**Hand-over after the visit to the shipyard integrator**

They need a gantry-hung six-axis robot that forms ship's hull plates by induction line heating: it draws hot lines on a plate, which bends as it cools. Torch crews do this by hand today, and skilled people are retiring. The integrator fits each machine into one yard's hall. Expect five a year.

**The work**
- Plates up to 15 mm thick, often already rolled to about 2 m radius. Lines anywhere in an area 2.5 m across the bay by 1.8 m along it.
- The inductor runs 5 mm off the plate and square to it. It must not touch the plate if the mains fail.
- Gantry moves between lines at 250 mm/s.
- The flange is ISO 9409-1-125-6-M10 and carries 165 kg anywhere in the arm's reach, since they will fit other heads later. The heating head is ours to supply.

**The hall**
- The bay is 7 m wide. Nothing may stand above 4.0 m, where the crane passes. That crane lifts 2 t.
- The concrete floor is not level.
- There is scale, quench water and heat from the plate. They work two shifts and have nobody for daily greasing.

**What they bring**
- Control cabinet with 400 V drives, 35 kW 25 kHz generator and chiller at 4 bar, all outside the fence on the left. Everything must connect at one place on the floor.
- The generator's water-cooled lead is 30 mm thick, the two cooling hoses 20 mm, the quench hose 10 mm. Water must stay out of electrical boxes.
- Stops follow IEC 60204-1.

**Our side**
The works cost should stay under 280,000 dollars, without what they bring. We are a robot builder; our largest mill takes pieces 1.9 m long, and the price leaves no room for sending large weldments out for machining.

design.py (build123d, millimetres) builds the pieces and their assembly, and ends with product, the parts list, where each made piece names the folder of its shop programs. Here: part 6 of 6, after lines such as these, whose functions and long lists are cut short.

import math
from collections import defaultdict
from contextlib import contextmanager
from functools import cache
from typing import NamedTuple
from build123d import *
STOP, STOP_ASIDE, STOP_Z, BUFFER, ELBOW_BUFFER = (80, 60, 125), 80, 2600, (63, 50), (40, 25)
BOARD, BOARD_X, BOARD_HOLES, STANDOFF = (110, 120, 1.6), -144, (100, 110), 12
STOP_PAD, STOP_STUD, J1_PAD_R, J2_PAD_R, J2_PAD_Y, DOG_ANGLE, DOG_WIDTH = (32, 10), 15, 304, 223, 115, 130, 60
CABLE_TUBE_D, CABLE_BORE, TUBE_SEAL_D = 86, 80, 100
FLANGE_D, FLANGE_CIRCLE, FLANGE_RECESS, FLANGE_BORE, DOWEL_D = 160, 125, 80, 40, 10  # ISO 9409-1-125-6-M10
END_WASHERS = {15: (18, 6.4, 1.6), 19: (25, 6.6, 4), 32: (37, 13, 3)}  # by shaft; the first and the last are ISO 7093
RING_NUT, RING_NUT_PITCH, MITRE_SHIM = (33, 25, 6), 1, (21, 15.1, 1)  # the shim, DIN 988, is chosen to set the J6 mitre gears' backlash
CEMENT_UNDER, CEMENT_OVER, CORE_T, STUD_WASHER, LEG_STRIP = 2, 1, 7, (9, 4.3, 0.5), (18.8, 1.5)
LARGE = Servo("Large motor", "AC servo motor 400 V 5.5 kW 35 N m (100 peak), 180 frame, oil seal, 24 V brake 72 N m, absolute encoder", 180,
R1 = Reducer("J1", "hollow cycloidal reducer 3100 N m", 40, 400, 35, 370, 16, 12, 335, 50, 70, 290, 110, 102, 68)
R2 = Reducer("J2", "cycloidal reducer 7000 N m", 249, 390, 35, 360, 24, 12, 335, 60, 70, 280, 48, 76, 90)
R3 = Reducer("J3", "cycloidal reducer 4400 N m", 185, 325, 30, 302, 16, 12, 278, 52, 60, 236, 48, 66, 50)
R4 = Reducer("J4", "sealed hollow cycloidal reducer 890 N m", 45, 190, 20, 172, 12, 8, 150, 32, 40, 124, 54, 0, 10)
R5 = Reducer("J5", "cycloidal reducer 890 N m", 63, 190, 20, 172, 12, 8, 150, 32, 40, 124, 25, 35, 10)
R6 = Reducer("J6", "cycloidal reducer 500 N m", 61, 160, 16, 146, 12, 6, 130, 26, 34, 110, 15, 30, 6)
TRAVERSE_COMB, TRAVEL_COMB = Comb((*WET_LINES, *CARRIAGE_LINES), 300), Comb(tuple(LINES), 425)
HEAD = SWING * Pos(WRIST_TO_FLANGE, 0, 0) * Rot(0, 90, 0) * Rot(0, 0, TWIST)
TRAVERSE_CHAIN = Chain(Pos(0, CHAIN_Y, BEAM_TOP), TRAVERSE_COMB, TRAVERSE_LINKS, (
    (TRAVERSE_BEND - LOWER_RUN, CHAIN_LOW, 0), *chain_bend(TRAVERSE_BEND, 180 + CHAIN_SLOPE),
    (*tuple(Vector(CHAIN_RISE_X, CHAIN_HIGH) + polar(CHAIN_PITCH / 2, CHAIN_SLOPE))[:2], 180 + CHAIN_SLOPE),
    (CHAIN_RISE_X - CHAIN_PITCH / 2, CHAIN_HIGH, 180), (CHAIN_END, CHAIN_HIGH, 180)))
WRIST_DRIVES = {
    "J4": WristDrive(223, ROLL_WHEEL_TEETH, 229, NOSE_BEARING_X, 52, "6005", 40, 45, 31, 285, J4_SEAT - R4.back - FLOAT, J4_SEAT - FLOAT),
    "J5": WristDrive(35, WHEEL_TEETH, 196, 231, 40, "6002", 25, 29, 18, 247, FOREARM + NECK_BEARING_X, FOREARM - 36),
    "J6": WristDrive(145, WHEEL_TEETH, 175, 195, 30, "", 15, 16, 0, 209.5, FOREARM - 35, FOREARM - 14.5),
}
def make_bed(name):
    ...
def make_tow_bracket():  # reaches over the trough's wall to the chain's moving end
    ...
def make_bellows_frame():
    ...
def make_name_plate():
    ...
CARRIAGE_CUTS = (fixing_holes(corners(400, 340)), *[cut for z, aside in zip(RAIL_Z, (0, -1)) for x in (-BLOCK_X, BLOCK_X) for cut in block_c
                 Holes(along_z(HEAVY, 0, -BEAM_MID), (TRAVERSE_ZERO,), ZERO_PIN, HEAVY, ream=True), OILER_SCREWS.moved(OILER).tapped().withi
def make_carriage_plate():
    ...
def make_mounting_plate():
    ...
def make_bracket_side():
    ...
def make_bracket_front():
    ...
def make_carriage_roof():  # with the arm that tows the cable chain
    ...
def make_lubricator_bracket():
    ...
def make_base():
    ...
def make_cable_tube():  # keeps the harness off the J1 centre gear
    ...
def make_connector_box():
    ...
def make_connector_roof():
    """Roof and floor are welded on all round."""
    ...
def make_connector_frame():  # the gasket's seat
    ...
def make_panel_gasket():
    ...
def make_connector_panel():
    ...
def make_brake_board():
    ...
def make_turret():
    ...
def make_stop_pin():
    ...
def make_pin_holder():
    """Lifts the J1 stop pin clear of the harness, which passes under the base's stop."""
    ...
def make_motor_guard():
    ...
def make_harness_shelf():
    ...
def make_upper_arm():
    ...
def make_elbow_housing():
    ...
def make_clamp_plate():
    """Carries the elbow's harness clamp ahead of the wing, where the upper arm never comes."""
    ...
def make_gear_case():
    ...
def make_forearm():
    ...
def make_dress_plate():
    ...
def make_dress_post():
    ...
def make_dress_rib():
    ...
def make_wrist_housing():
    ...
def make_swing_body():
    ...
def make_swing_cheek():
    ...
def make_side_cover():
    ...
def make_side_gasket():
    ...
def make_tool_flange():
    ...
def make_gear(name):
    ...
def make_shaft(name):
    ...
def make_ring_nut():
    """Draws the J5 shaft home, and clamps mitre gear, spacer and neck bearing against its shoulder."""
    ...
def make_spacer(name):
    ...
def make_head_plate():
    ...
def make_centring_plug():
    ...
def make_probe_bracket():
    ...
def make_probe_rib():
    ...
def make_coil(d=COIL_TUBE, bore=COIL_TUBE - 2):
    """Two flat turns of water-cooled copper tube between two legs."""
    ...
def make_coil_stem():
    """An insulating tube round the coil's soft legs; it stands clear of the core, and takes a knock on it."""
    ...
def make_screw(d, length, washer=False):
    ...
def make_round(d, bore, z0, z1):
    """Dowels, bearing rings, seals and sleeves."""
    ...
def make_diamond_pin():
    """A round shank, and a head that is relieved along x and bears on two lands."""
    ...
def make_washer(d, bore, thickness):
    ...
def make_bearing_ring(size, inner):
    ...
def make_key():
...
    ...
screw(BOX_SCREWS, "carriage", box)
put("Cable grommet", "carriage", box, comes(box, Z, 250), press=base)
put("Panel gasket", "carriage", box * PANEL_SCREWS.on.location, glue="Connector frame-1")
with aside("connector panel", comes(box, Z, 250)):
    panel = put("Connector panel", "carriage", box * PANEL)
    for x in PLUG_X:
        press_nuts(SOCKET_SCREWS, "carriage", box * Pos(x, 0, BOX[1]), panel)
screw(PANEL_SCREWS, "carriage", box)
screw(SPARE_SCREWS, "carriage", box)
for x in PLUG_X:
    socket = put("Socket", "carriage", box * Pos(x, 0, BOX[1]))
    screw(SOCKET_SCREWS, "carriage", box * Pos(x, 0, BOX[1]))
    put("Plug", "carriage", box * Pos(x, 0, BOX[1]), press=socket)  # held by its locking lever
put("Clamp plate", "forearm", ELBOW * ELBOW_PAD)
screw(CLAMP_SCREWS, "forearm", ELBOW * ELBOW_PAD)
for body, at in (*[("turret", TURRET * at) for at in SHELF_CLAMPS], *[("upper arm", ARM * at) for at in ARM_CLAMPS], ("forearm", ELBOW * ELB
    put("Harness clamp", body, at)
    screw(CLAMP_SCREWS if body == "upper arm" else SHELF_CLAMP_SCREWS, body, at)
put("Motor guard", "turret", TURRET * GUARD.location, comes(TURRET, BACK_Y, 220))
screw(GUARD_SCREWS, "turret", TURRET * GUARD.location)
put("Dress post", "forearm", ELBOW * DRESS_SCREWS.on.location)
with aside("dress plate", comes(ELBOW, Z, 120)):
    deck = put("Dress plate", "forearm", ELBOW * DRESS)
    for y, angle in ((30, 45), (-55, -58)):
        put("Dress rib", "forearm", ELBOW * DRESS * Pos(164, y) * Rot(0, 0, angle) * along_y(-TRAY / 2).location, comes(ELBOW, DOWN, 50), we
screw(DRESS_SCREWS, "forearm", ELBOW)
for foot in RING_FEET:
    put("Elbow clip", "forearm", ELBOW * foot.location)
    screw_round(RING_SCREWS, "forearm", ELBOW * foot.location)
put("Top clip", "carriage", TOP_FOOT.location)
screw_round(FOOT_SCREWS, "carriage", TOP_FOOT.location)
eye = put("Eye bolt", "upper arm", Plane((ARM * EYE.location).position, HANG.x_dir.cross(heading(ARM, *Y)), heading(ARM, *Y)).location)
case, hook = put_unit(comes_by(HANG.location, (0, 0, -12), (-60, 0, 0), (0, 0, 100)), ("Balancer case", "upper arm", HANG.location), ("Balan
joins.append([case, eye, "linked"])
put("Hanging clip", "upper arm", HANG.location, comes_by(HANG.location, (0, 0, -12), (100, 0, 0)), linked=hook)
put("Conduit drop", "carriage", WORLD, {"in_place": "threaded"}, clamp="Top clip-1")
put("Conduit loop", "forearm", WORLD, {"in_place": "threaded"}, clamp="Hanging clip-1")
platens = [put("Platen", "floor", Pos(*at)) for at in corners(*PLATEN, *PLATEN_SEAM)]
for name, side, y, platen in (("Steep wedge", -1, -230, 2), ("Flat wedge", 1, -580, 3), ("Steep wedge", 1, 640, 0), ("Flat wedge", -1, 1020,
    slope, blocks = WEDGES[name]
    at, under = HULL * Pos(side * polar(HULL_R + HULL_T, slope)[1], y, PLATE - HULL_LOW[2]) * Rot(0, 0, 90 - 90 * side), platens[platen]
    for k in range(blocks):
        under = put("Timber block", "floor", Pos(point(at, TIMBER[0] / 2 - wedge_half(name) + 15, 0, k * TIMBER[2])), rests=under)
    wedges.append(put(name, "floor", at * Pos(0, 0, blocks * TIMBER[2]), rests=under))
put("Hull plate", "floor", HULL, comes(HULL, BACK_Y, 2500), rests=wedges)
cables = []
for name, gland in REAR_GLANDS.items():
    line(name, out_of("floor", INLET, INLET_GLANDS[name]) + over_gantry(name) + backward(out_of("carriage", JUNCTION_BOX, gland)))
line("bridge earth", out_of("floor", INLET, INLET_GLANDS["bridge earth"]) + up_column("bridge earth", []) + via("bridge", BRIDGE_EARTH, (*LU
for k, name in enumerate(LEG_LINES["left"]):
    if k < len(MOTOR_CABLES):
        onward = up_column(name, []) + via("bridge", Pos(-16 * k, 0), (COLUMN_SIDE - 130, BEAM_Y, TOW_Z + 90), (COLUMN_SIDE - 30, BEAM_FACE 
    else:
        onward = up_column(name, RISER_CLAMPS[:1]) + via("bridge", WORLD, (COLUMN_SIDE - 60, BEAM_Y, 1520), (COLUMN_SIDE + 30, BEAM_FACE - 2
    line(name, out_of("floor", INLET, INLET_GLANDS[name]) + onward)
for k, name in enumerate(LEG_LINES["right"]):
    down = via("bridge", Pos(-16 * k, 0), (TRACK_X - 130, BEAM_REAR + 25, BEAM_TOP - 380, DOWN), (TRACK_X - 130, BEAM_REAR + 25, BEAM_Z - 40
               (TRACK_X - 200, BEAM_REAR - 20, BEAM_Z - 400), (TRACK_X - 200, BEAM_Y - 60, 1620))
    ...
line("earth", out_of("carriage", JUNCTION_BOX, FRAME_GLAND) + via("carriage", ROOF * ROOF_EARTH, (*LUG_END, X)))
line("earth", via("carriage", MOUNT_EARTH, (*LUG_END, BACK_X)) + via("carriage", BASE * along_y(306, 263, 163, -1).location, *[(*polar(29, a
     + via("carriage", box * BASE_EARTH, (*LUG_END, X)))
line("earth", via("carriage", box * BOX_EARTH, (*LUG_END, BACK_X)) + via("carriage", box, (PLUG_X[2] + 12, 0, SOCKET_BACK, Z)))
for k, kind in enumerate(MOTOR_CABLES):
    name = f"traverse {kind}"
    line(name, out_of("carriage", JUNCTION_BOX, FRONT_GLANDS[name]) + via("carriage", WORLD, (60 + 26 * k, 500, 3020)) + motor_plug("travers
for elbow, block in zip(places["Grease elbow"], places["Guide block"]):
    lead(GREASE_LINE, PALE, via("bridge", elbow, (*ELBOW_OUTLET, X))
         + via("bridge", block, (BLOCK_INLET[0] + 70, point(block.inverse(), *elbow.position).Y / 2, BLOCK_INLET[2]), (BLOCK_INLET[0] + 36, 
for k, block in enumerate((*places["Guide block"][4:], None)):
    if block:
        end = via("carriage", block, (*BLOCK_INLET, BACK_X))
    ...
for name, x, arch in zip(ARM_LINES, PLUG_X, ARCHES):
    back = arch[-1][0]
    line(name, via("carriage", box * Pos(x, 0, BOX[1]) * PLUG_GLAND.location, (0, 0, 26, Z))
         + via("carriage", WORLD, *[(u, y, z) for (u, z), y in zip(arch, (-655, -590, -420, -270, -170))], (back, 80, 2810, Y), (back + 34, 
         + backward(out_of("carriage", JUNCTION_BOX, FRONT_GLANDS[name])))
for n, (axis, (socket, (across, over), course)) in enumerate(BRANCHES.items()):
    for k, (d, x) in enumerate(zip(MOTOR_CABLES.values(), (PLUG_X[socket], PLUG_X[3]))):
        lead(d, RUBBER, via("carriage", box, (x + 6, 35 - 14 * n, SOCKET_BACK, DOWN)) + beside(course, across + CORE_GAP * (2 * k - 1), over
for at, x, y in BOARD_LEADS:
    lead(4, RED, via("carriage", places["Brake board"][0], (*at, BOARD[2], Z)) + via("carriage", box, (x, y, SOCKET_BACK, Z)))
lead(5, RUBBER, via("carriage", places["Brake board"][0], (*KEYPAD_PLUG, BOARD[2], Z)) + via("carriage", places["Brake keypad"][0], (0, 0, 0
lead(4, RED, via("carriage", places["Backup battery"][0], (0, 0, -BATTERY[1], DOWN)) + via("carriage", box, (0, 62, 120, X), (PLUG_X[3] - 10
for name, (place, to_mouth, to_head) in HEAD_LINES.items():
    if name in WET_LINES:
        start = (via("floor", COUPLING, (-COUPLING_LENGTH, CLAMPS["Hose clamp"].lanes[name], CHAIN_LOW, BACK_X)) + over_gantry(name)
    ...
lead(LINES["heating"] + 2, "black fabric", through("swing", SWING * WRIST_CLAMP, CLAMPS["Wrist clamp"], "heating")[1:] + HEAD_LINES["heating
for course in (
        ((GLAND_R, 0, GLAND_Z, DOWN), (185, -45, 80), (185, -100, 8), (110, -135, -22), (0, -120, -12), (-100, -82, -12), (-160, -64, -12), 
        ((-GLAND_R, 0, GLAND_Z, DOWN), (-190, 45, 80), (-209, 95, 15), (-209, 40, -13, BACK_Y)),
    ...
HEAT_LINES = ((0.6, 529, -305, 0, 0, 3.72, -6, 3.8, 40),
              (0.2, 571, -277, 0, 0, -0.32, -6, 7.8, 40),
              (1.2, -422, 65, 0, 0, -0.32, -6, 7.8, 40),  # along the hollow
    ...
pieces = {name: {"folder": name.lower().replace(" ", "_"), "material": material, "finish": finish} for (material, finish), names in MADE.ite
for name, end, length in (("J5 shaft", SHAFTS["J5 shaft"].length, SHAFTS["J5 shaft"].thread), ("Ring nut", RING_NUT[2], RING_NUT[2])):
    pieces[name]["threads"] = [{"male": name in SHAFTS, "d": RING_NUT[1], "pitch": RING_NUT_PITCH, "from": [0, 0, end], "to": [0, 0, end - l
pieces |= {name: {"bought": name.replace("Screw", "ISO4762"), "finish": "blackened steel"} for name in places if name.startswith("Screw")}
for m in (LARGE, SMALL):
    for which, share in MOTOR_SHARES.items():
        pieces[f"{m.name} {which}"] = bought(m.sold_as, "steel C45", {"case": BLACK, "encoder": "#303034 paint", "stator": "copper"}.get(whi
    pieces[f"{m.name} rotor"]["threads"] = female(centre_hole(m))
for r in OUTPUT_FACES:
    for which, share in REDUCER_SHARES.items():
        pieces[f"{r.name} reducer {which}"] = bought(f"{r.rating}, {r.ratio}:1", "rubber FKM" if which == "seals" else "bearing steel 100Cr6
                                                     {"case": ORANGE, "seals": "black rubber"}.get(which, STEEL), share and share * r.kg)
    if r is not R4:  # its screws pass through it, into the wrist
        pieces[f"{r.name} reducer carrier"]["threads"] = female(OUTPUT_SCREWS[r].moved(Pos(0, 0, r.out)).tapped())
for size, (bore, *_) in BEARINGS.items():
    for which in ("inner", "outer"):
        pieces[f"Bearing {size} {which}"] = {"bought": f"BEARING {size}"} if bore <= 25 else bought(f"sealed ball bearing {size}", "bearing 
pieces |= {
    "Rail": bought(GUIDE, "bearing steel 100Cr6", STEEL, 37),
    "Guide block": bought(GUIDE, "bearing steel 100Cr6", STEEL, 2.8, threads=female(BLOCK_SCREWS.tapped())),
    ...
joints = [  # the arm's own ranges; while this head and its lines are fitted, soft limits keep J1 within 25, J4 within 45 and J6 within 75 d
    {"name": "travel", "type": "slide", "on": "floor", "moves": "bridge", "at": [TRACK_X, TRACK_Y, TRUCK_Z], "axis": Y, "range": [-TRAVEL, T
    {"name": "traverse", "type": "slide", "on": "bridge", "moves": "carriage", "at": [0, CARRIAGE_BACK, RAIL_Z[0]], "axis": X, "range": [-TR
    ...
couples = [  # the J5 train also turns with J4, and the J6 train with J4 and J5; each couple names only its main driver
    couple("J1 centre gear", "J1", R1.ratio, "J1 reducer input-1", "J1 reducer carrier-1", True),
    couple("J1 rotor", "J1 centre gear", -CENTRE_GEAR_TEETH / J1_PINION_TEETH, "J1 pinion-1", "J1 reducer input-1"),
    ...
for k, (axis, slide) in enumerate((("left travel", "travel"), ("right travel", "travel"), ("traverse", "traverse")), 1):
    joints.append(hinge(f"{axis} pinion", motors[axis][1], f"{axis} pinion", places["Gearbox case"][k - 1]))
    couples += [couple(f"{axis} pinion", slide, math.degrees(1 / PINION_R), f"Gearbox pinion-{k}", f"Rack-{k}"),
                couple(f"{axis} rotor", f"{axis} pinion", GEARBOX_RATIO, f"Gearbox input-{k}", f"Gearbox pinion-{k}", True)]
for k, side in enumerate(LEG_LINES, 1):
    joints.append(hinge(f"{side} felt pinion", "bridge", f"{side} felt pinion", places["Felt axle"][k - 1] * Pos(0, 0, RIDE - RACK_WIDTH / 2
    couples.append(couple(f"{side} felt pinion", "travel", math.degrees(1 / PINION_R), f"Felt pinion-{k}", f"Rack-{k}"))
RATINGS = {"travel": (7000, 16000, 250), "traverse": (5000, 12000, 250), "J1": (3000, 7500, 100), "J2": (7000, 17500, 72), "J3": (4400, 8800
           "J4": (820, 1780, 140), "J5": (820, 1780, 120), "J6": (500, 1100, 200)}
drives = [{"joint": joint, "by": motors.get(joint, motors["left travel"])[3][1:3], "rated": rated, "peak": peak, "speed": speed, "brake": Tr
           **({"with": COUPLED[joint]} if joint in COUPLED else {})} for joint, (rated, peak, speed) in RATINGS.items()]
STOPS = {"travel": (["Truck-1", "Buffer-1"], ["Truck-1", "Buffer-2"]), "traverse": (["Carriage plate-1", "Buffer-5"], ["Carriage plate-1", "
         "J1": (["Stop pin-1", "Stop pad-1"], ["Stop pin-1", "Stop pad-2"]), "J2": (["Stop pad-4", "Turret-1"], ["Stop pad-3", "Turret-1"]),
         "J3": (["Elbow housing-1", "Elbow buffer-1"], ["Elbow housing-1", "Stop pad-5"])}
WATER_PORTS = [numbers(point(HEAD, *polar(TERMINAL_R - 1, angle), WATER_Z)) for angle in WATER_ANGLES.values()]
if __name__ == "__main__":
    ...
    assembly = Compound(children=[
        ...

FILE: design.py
        *[at * make_bed("Rail bed") for at in places["Rail bed"]],  # Rail bed
        *[at * make_bed("Rack bed") for at in places["Rack bed"]],  # Rack bed
        *[at * make_bellows_frame() for at in places["Bellows frame"]],  # Bellows frame
        places["Name plate"][0] * make_name_plate(),  # Name plate-1
        places["Inlet box"][0] * make_terminal_box("Inlet box"),  # Inlet box-1
        places["Junction box"][0] * make_terminal_box("Junction box"),  # Junction box-1
        *[at * make_earth_lug() for at in places["Earth lug"]],  # Earth lug
        places["Carriage plate"][0] * make_carriage_plate(),  # Carriage plate-1
        places["Mounting plate"][0] * make_mounting_plate(),  # Mounting plate-1
        *[at * make_bracket_side() for at in places["Bracket side"]],  # Bracket side
        places["Bracket front"][0] * make_bracket_front(),  # Bracket front-1
        places["Carriage roof"][0] * make_carriage_roof(),  # Carriage roof-1
        *[at * make_bellows() for at in places["Bellows"]],  # Bellows
        places["Cable chain"][0] * make_cable_chain(TRAVERSE_CHAIN),  # Cable chain-1
        *[at * make_chain_bracket(TRAVERSE_COMB) for at in places["Chain bracket"]],  # Chain bracket
        places["Tow bracket"][0] * make_tow_bracket(),  # Tow bracket-1
        places["Lubricator bracket"][0] * make_lubricator_bracket(),  # Lubricator bracket-1
        *[at * make_press_nut(6) for at in places["Press nut M6"]],  # Press nut M6
        places["Lubricator"][0] * make_lubricator(),  # Lubricator-1
        places["Turret"][0] * make_turret(),  # Turret-1
        *[at * make_grease_plug() for at in places["Grease plug"]],  # Grease plug
        places["Tube seal"][0] * make_round(TUBE_SEAL_D, CABLE_TUBE_D, 0, 10),  # Tube seal-1
        places["J1 reducer case"][0] * make_reducer_part(R1, "case"),  # J1 reducer case-1
        places["J1 reducer carrier"][0] * make_reducer_part(R1, "carrier"),  # J1 reducer carrier-1
        places["J1 reducer discs"][0] * make_reducer_part(R1, "discs"),  # J1 reducer discs-1
        places["J1 reducer bearings"][0] * make_reducer_part(R1, "bearings"),  # J1 reducer bearings-1
        places["J1 reducer seals"][0] * make_reducer_part(R1, "seals"),  # J1 reducer seals-1
        places["J1 reducer input"][0] * make_reducer_part(R1, "input"),  # J1 reducer input-1
        places["Harness shelf"][0] * make_harness_shelf(),  # Harness shelf-1
        places["Base"][0] * make_base(),  # Base-1
        places["Cable tube"][0] * make_cable_tube(),  # Cable tube-1
        places["Stop pin"][0] * make_stop_pin(),  # Stop pin-1
        places["Pin holder"][0] * make_pin_holder(),  # Pin holder-1
        *[at * make_buffer(*STOP_PAD, STOP_STUD) for at in places["Stop pad"]],  # Stop pad
        *[at * make_o_ring(114) for at in places["O-ring 114"]],  # O-ring 114
        *[at * make_motor_part(LARGE, "case") for at in places["Large motor case"]],  # Large motor case
        *[at * make_motor_part(LARGE, "stator") for at in places["Large motor stator"]],  # Large motor stator
        *[at * make_motor_part(LARGE, "rotor") for at in places["Large motor rotor"]],  # Large motor rotor
        *[at * make_motor_part(LARGE, "bearings") for at in places["Large motor bearings"]],  # Large motor bearings
        *[at * make_motor_part(LARGE, "brake") for at in places["Large motor brake"]],  # Large motor brake
        *[at * make_motor_part(LARGE, "encoder") for at in places["Large motor encoder"]],  # Large motor encoder
        places["J1 pinion"][0] * make_gear("J1 pinion"),  # J1 pinion-1
        places["J2 reducer case"][0] * make_reducer_part(R2, "case"),  # J2 reducer case-1
        places["J2 reducer carrier"][0] * make_reducer_part(R2, "carrier"),  # J2 reducer carrier-1
        places["J2 reducer discs"][0] * make_reducer_part(R2, "discs"),  # J2 reducer discs-1
        places["J2 reducer bearings"][0] * make_reducer_part(R2, "bearings"),  # J2 reducer bearings-1
        places["J2 reducer seals"][0] * make_reducer_part(R2, "seals"),  # J2 reducer seals-1
        places["J2 reducer input"][0] * make_reducer_part(R2, "input"),  # J2 reducer input-1
        places["Upper arm"][0] * make_upper_arm(),  # Upper arm-1
        *[at * make_core_plug() for at in places["Core plug"]],  # Core plug
        places["Elbow buffer"][0] * make_buffer(*ELBOW_BUFFER),  # Elbow buffer-1
        places["Elbow housing"][0] * make_elbow_housing(),  # Elbow housing-1
        places["J3 reducer case"][0] * make_reducer_part(R3, "case"),  # J3 reducer case-1
        places["J3 reducer carrier"][0] * make_reducer_part(R3, "carrier"),  # J3 reducer carrier-1
        places["J3 reducer discs"][0] * make_reducer_part(R3, "discs"),  # J3 reducer discs-1
        places["J3 reducer bearings"][0] * make_reducer_part(R3, "bearings"),  # J3 reducer bearings-1
        places["J3 reducer seals"][0] * make_reducer_part(R3, "seals"),  # J3 reducer seals-1
        places["J3 reducer input"][0] * make_reducer_part(R3, "input"),  # J3 reducer input-1
        places["Gear case"][0] * make_gear_case(),  # Gear case-1
        places["Bearing 6008 inner"][0] * make_bearing_ring("6008", True),  # Bearing 6008 inner-1
        places["Bearing 6008 outer"][0] * make_bearing_ring("6008", False),  # Bearing 6008 outer-1
        places["J4 shaft"][0] * make_shaft("J4 shaft"),  # J4 shaft-1
        *[at * make_key() for at in places["Key"]],  # Key
        places["J4 wheel"][0] * make_gear("J4 wheel"),  # J4 wheel-1
        *[at * make_bearing_ring("6005", True) for at in places["Bearing 6005 inner"]],  # Bearing 6005 inner
        *[at * make_bearing_ring("6005", False) for at in places["Bearing 6005 outer"]],  # Bearing 6005 outer
        places["J5 shaft"][0] * make_shaft("J5 shaft"),  # J5 shaft-1
        places["J5 wheel"][0] * make_gear("J5 wheel"),  # J5 wheel-1
        *[at * make_bearing_ring("6002", True) for at in places["Bearing 6002 inner"]],  # Bearing 6002 inner
        *[at * make_bearing_ring("6002", False) for at in places["Bearing 6002 outer"]],  # Bearing 6002 outer
        places["J6 shaft"][0] * make_shaft("J6 shaft"),  # J6 shaft-1
        *[at * make_gear("J6 wheel") for at in places["J6 wheel"]],  # J6 wheel

        places["Bush"][0] * make_bush(),  # Bush-1
        places["Snap ring"][0] * make_snap_ring(),  # Snap ring-1
        places["Ring nut"][0] * make_ring_nut(),  # Ring nut-1
        places["Mitre shim"][0] * make_washer(*MITRE_SHIM),  # Mitre shim-1
        places["Spacer ring 25"][0] * make_washer(*WRIST_DRIVES["J5"].spacer),  # Spacer ring 25-1
        places["Spacer ring 15"][0] * make_washer(*WRIST_DRIVES["J6"].spacer),  # Spacer ring 15-1
        *[at * make_washer(*END_WASHERS[15]) for at in places["End washer 15"]],  # End washer 15
        *[at * make_washer(*END_WASHERS[19]) for at in places["End washer 19"]],  # End washer 19
        *[at * make_washer(*END_WASHERS[32]) for at in places["End washer 32"]],  # End washer 32
        *[at * make_o_ring(95) for at in places["O-ring 95"]],  # O-ring 95
        places["J4 pinion"][0] * make_gear("J4 pinion"),  # J4 pinion-1
        places["J5 pinion"][0] * make_gear("J5 pinion"),  # J5 pinion-1
        places["J6 pinion"][0] * make_gear("J6 pinion"),  # J6 pinion-1
        places["Forearm"][0] * make_forearm(),  # Forearm-1
        places["Wrist housing"][0] * make_wrist_housing(),  # Wrist housing-1
        *[at * make_circlip(47) for at in places["Circlip 47"]],  # Circlip 47
        places["J4 reducer case"][0] * make_reducer_part(R4, "case"),  # J4 reducer case-1
        places["J4 reducer carrier"][0] * make_reducer_part(R4, "carrier"),  # J4 reducer carrier-1
        places["J4 reducer discs"][0] * make_reducer_part(R4, "discs"),  # J4 reducer discs-1
        places["J4 reducer bearings"][0] * make_reducer_part(R4, "bearings"),  # J4 reducer bearings-1
        places["J4 reducer seals"][0] * make_reducer_part(R4, "seals"),  # J4 reducer seals-1
        places["J4 reducer input"][0] * make_reducer_part(R4, "input"),  # J4 reducer input-1
        places["Mitre spacer"][0] * make_spacer("Mitre spacer"),  # Mitre spacer-1
        *[at * make_mitre_gear(25) for at in places["Mitre gear 34"]],  # Mitre gear 34
        *[at * make_mitre_gear(15) for at in places["Mitre gear 20"]],  # Mitre gear 20
        places["Swing body"][0] * make_swing_body(),  # Swing body-1
        places["Bearing 6810 inner"][0] * make_bearing_ring("6810", True),  # Bearing 6810 inner-1
        places["Bearing 6810 outer"][0] * make_bearing_ring("6810", False),  # Bearing 6810 outer-1
        *[at * make_shaft("Cross shaft") for at in places["Cross shaft"]],  # Cross shaft
        *[at * make_spacer("Cross spacer") for at in places["Cross spacer"]],  # Cross spacer
        *[at * make_circlip(32) for at in places["Circlip 32"]],  # Circlip 32
        places["J5 reducer case"][0] * make_reducer_part(R5, "case"),  # J5 reducer case-1
        places["J5 reducer carrier"][0] * make_reducer_part(R5, "carrier"),  # J5 reducer carrier-1
        places["J5 reducer discs"][0] * make_reducer_part(R5, "discs"),  # J5 reducer discs-1
        places["J5 reducer bearings"][0] * make_reducer_part(R5, "bearings"),  # J5 reducer bearings-1
        places["J5 reducer seals"][0] * make_reducer_part(R5, "seals"),  # J5 reducer seals-1
        places["J5 reducer input"][0] * make_reducer_part(R5, "input"),  # J5 reducer input-1
        places["Swing cheek"][0] * make_swing_cheek(),  # Swing cheek-1
        places["Side gasket"][0] * make_side_gasket(),  # Side gasket-1
        places["Side cover"][0] * make_side_cover(),  # Side cover-1
        places["J6 reducer case"][0] * make_reducer_part(R6, "case"),  # J6 reducer case-1
        places["J6 reducer carrier"][0] * make_reducer_part(R6, "carrier"),  # J6 reducer carrier-1
        places["J6 reducer discs"][0] * make_reducer_part(R6, "discs"),  # J6 reducer discs-1
        places["J6 reducer bearings"][0] * make_reducer_part(R6, "bearings"),  # J6 reducer bearings-1
        places["J6 reducer seals"][0] * make_reducer_part(R6, "seals"),  # J6 reducer seals-1
        places["J6 reducer input"][0] * make_reducer_part(R6, "input"),  # J6 reducer input-1
        places["Tool flange"][0] * make_tool_flange(),  # Tool flange-1
        *[at * make_round(DOWEL_D, 0, 0, 24) for at in places["Dowel"]],  # Dowel
        places["Diamond pin"][0] * make_diamond_pin(),  # Diamond pin-1
        *[at * make_round(12, 0, 0, 30) for at in places["Dowel 12x30"]],  # Dowel 12x30
        *[at * make_round(16, 0, 0, 40) for at in places["Dowel 16x40"]],  # Dowel 16x40
        places["Head plate"][0] * make_head_plate(),  # Head plate-1
        places["Centring plug"][0] * make_centring_plug(),  # Centring plug-1
        places["Sensor splitter"][0] * make_sensor_splitter(),  # Sensor splitter-1
        places["Quench nozzle"][0] * make_quench_nozzle(),  # Quench nozzle-1
        places["Pyrometer"][0] * make_sensor(70),  # Pyrometer-1
        places["Gap sensor"][0] * make_sensor(40),  # Gap sensor-1
        places["Hose clip"][0] * make_hose_clip(),  # Hose clip-1
        *[at * make_probe_bracket() for at in places["Probe bracket"]],  # Probe bracket
        *[at * make_probe_rib() for at in places["Probe rib"]],  # Probe rib
        *[at * make_whisker_switch() for at in places["Whisker switch"]],  # Whisker switch
        *[at * make_lock_nut() for at in places["Lock nut"]],  # Lock nut
        places["Transformer"][0] * make_transformer(),  # Transformer-1
        places["Coil stem"][0] * make_coil_stem(),  # Coil stem-1
        places["Coil"][0] * make_coil(),  # Coil-1
        places["Flux core"][0] * make_flux_core(),  # Flux core-1
        *[at * make_core_stud() for at in places["Core stud"]],  # Core stud
        *[at * make_washer(*STUD_WASHER) for at in places["Mica washer"]],  # Mica washer
        *[at * make_core_nut() for at in places["Core nut"]],  # Core nut
        places["Heat barrier"][0] * make_heat_barrier(),  # Heat barrier-1
        places["Leg strip"][0] * make_leg_strip(),  # Leg strip-1
        places["Connector box"][0] * make_connector_box(),  # Connector box-1
        *[at * make_connector_roof() for at in places["Connector roof"]],  # Connector roof
        places["Connector frame"][0] * make_connector_frame(),  # Connector frame-1
        places["Panel gasket"][0] * make_panel_gasket(),  # Panel gasket-1
        places["Brake keypad"][0] * make_brake_keypad(),  # Brake keypad-1
        places["Backup battery"][0] * make_backup_battery(),  # Backup battery-1
        *[at * make_press_nut(5) for at in places["Press nut M5"]],  # Press nut M5
        *[at * make_round(4.2, 3, 0, STANDOFF) for at in places["Standoff"]],  # Standoff
        places["Brake board"][0] * make_brake_board(),  # Brake board-1
        places["Cable grommet"][0] * make_cable_grommet(),  # Cable grommet-1
        places["Connector panel"][0] * make_connector_panel(),  # Connector panel-1
        *[at * make_socket() for at in places["Socket"]],  # Socket
        *[at * make_plug() for at in places["Plug"]],  # Plug
        *[at * make_harness_clamp() for at in places["Harness clamp"]],  # Harness clamp
        places["Clamp plate"][0] * make_clamp_plate(),  # Clamp plate-1
        places["Motor guard"][0] * make_motor_guard(),  # Motor guard-1
        places["Dress post"][0] * make_dress_post(),  # Dress post-1
        places["Dress plate"][0] * make_dress_plate(),  # Dress plate-1
        *[at * make_dress_rib() for at in places["Dress rib"]],  # Dress rib
        *[at * make_conduit_clip("elbow") for at in places["Elbow clip"]],  # Elbow clip
        places["Top clip"][0] * make_conduit_clip("top"),  # Top clip-1
        places["Eye bolt"][0] * make_eye_bolt(),  # Eye bolt-1
        places["Balancer case"][0] * make_balancer_part("case"),  # Balancer case-1
        places["Balancer hook"][0] * make_balancer_part("hook"),  # Balancer hook-1
        places["Hanging clip"][0] * make_hanging_clip(),  # Hanging clip-1
        places["Conduit drop"][0] * make_conduit("drop"),  # Conduit drop-1
        places["Conduit loop"][0] * make_conduit("loop"),  # Conduit loop-1
        *[at * make_platen() for at in places["Platen"]],  # Platen
        *[at * make_timber_block() for at in places["Timber block"]],  # Timber block
        *[at * make_wedge("Steep wedge") for at in places["Steep wedge"]],  # Steep wedge
        *[at * make_wedge("Flat wedge") for at in places["Flat wedge"]],  # Flat wedge
        places["Hull plate"][0] * make_hull_plate(),  # Hull plate-1
        *[at * make_screw(3, 8) for at in places["Screw M3x8"]],  # Screw M3x8
        *[at * make_screw(5, 10) for at in places["Screw M5x10"]],  # Screw M5x10
        *[at * make_screw(5, 12) for at in places["Screw M5x12"]],  # Screw M5x12
        *[at * make_screw(5, 16) for at in places["Screw M5x16"]],  # Screw M5x16
        *[at * make_screw(5, 20) for at in places["Screw M5x20"]],  # Screw M5x20
        *[at * make_screw(5, 35) for at in places["Screw M5x35"]],  # Screw M5x35
        *[at * make_screw(5, 45) for at in places["Screw M5x45"]],  # Screw M5x45
        *[at * make_screw(6, 10) for at in places["Screw M6x10"]],  # Screw M6x10
        *[at * make_screw(6, 12) for at in places["Screw M6x12"]],  # Screw M6x12
        *[at * make_screw(6, 16) for at in places["Screw M6x16"]],  # Screw M6x16
        *[at * make_screw(6, 20) for at in places["Screw M6x20"]],  # Screw M6x20
        *[at * make_screw(6, 25) for at in places["Screw M6x25"]],  # Screw M6x25
        *[at * make_screw(6, 45) for at in places["Screw M6x45"]],  # Screw M6x45
        *[at * make_screw(8, 10) for at in places["Screw M8x10"]],  # Screw M8x10
        *[at * make_screw(8, 16) for at in places["Screw M8x16"]],  # Screw M8x16
        *[at * make_screw(8, 20) for at in places["Screw M8x20"]],  # Screw M8x20
        *[at * make_screw(8, 25) for at in places["Screw M8x25"]],  # Screw M8x25
        *[at * make_screw(8, 35) for at in places["Screw M8x35"]],  # Screw M8x35
        *[at * make_screw(8, 40) for at in places["Screw M8x40"]],  # Screw M8x40
        *[at * make_screw(8, 45) for at in places["Screw M8x45"]],  # Screw M8x45
        *[at * make_screw(8, 60) for at in places["Screw M8x60"]],  # Screw M8x60
        *[at * make_screw(10, 30) for at in places["Screw M10x30"]],  # Screw M10x30
        *[at * make_screw(10, 35) for at in places["Screw M10x35"]],  # Screw M10x35
        *[at * make_screw(10, 55) for at in places["Screw M10x55"]],  # Screw M10x55
        *[at * make_screw(10, 65) for at in places["Screw M10x65"]],  # Screw M10x65
        *[at * make_screw(10, 90) for at in places["Screw M10x90"]],  # Screw M10x90
        *[at * make_screw(12, 25) for at in places["Screw M12x25"]],  # Screw M12x25
        *[at * make_screw(12, 35) for at in places["Screw M12x35"]],  # Screw M12x35
        *[at * make_screw(12, 50) for at in places["Screw M12x50"]],  # Screw M12x50
        *[at * make_screw(12, 55) for at in places["Screw M12x55"]],  # Screw M12x55
        *[at * make_screw(16, 50) for at in places["Screw M16x50"]],  # Screw M16x50
        *[at * make_screw(16, 55) for at in places["Screw M16x55"]],  # Screw M16x55
        *[at * make_screw(16, 70) for at in places["Screw M16x70"]],  # Screw M16x70
        *[at * make_screw(16, 80) for at in places["Screw M16x80"]],  # Screw M16x80
        *[at * make_screw(20, 65) for at in places["Screw M20x65"]],  # Screw M20x65
        *[at * make_screw(8, 35, True) for at in places["Washer screw M8x35"]],  # Washer screw M8x35
        *[at * make_screw(10, 35, True) for at in places["Washer screw M10x35"]],  # Washer screw M10x35
    ])

    product = {
        "name": "Gantry-hung induction forming robot",
        "yearly": 5,
        "pieces": pieces,
        "bodies": dict(bodies),
        "joins": joins,
        "joints": joints,
        "couples": couples,
        "drives": drives,
        "stops": [{"joint": joint["name"], "at": at, "between": pair} for joint in joints for at, pair in zip(joint.get("range", ()), STOPS.get(joint["name"], ()))],
        "tools": [{"on": "Tool flange-1", "at": numbers(HEAD.position), "payload_kg": 165}],
        "slings": [*[[f"Bellows-{k}", "bridge", "carriage"] for k in (1, 2, 3, 4)], ["Conduit drop-1", "carriage", "forearm"], ["Conduit loop-1", "upper arm", "forearm"]],
        "cables": cables,
        "order": steps[0],
        "show": [{"move": dict(zip(RATINGS, pose)), "seconds": seconds} for seconds, *pose in HEAT_LINES],
        "stands": False,
        "mounted": [*anchored, *platens],
        "spec": {"grams": 7_000_000, "volts": 400,
                 "flows": [{"of": "water", "bar": 4, "bore": 5, "in": WATER_PORTS[0], "out": WATER_PORTS[1]}]},
    }
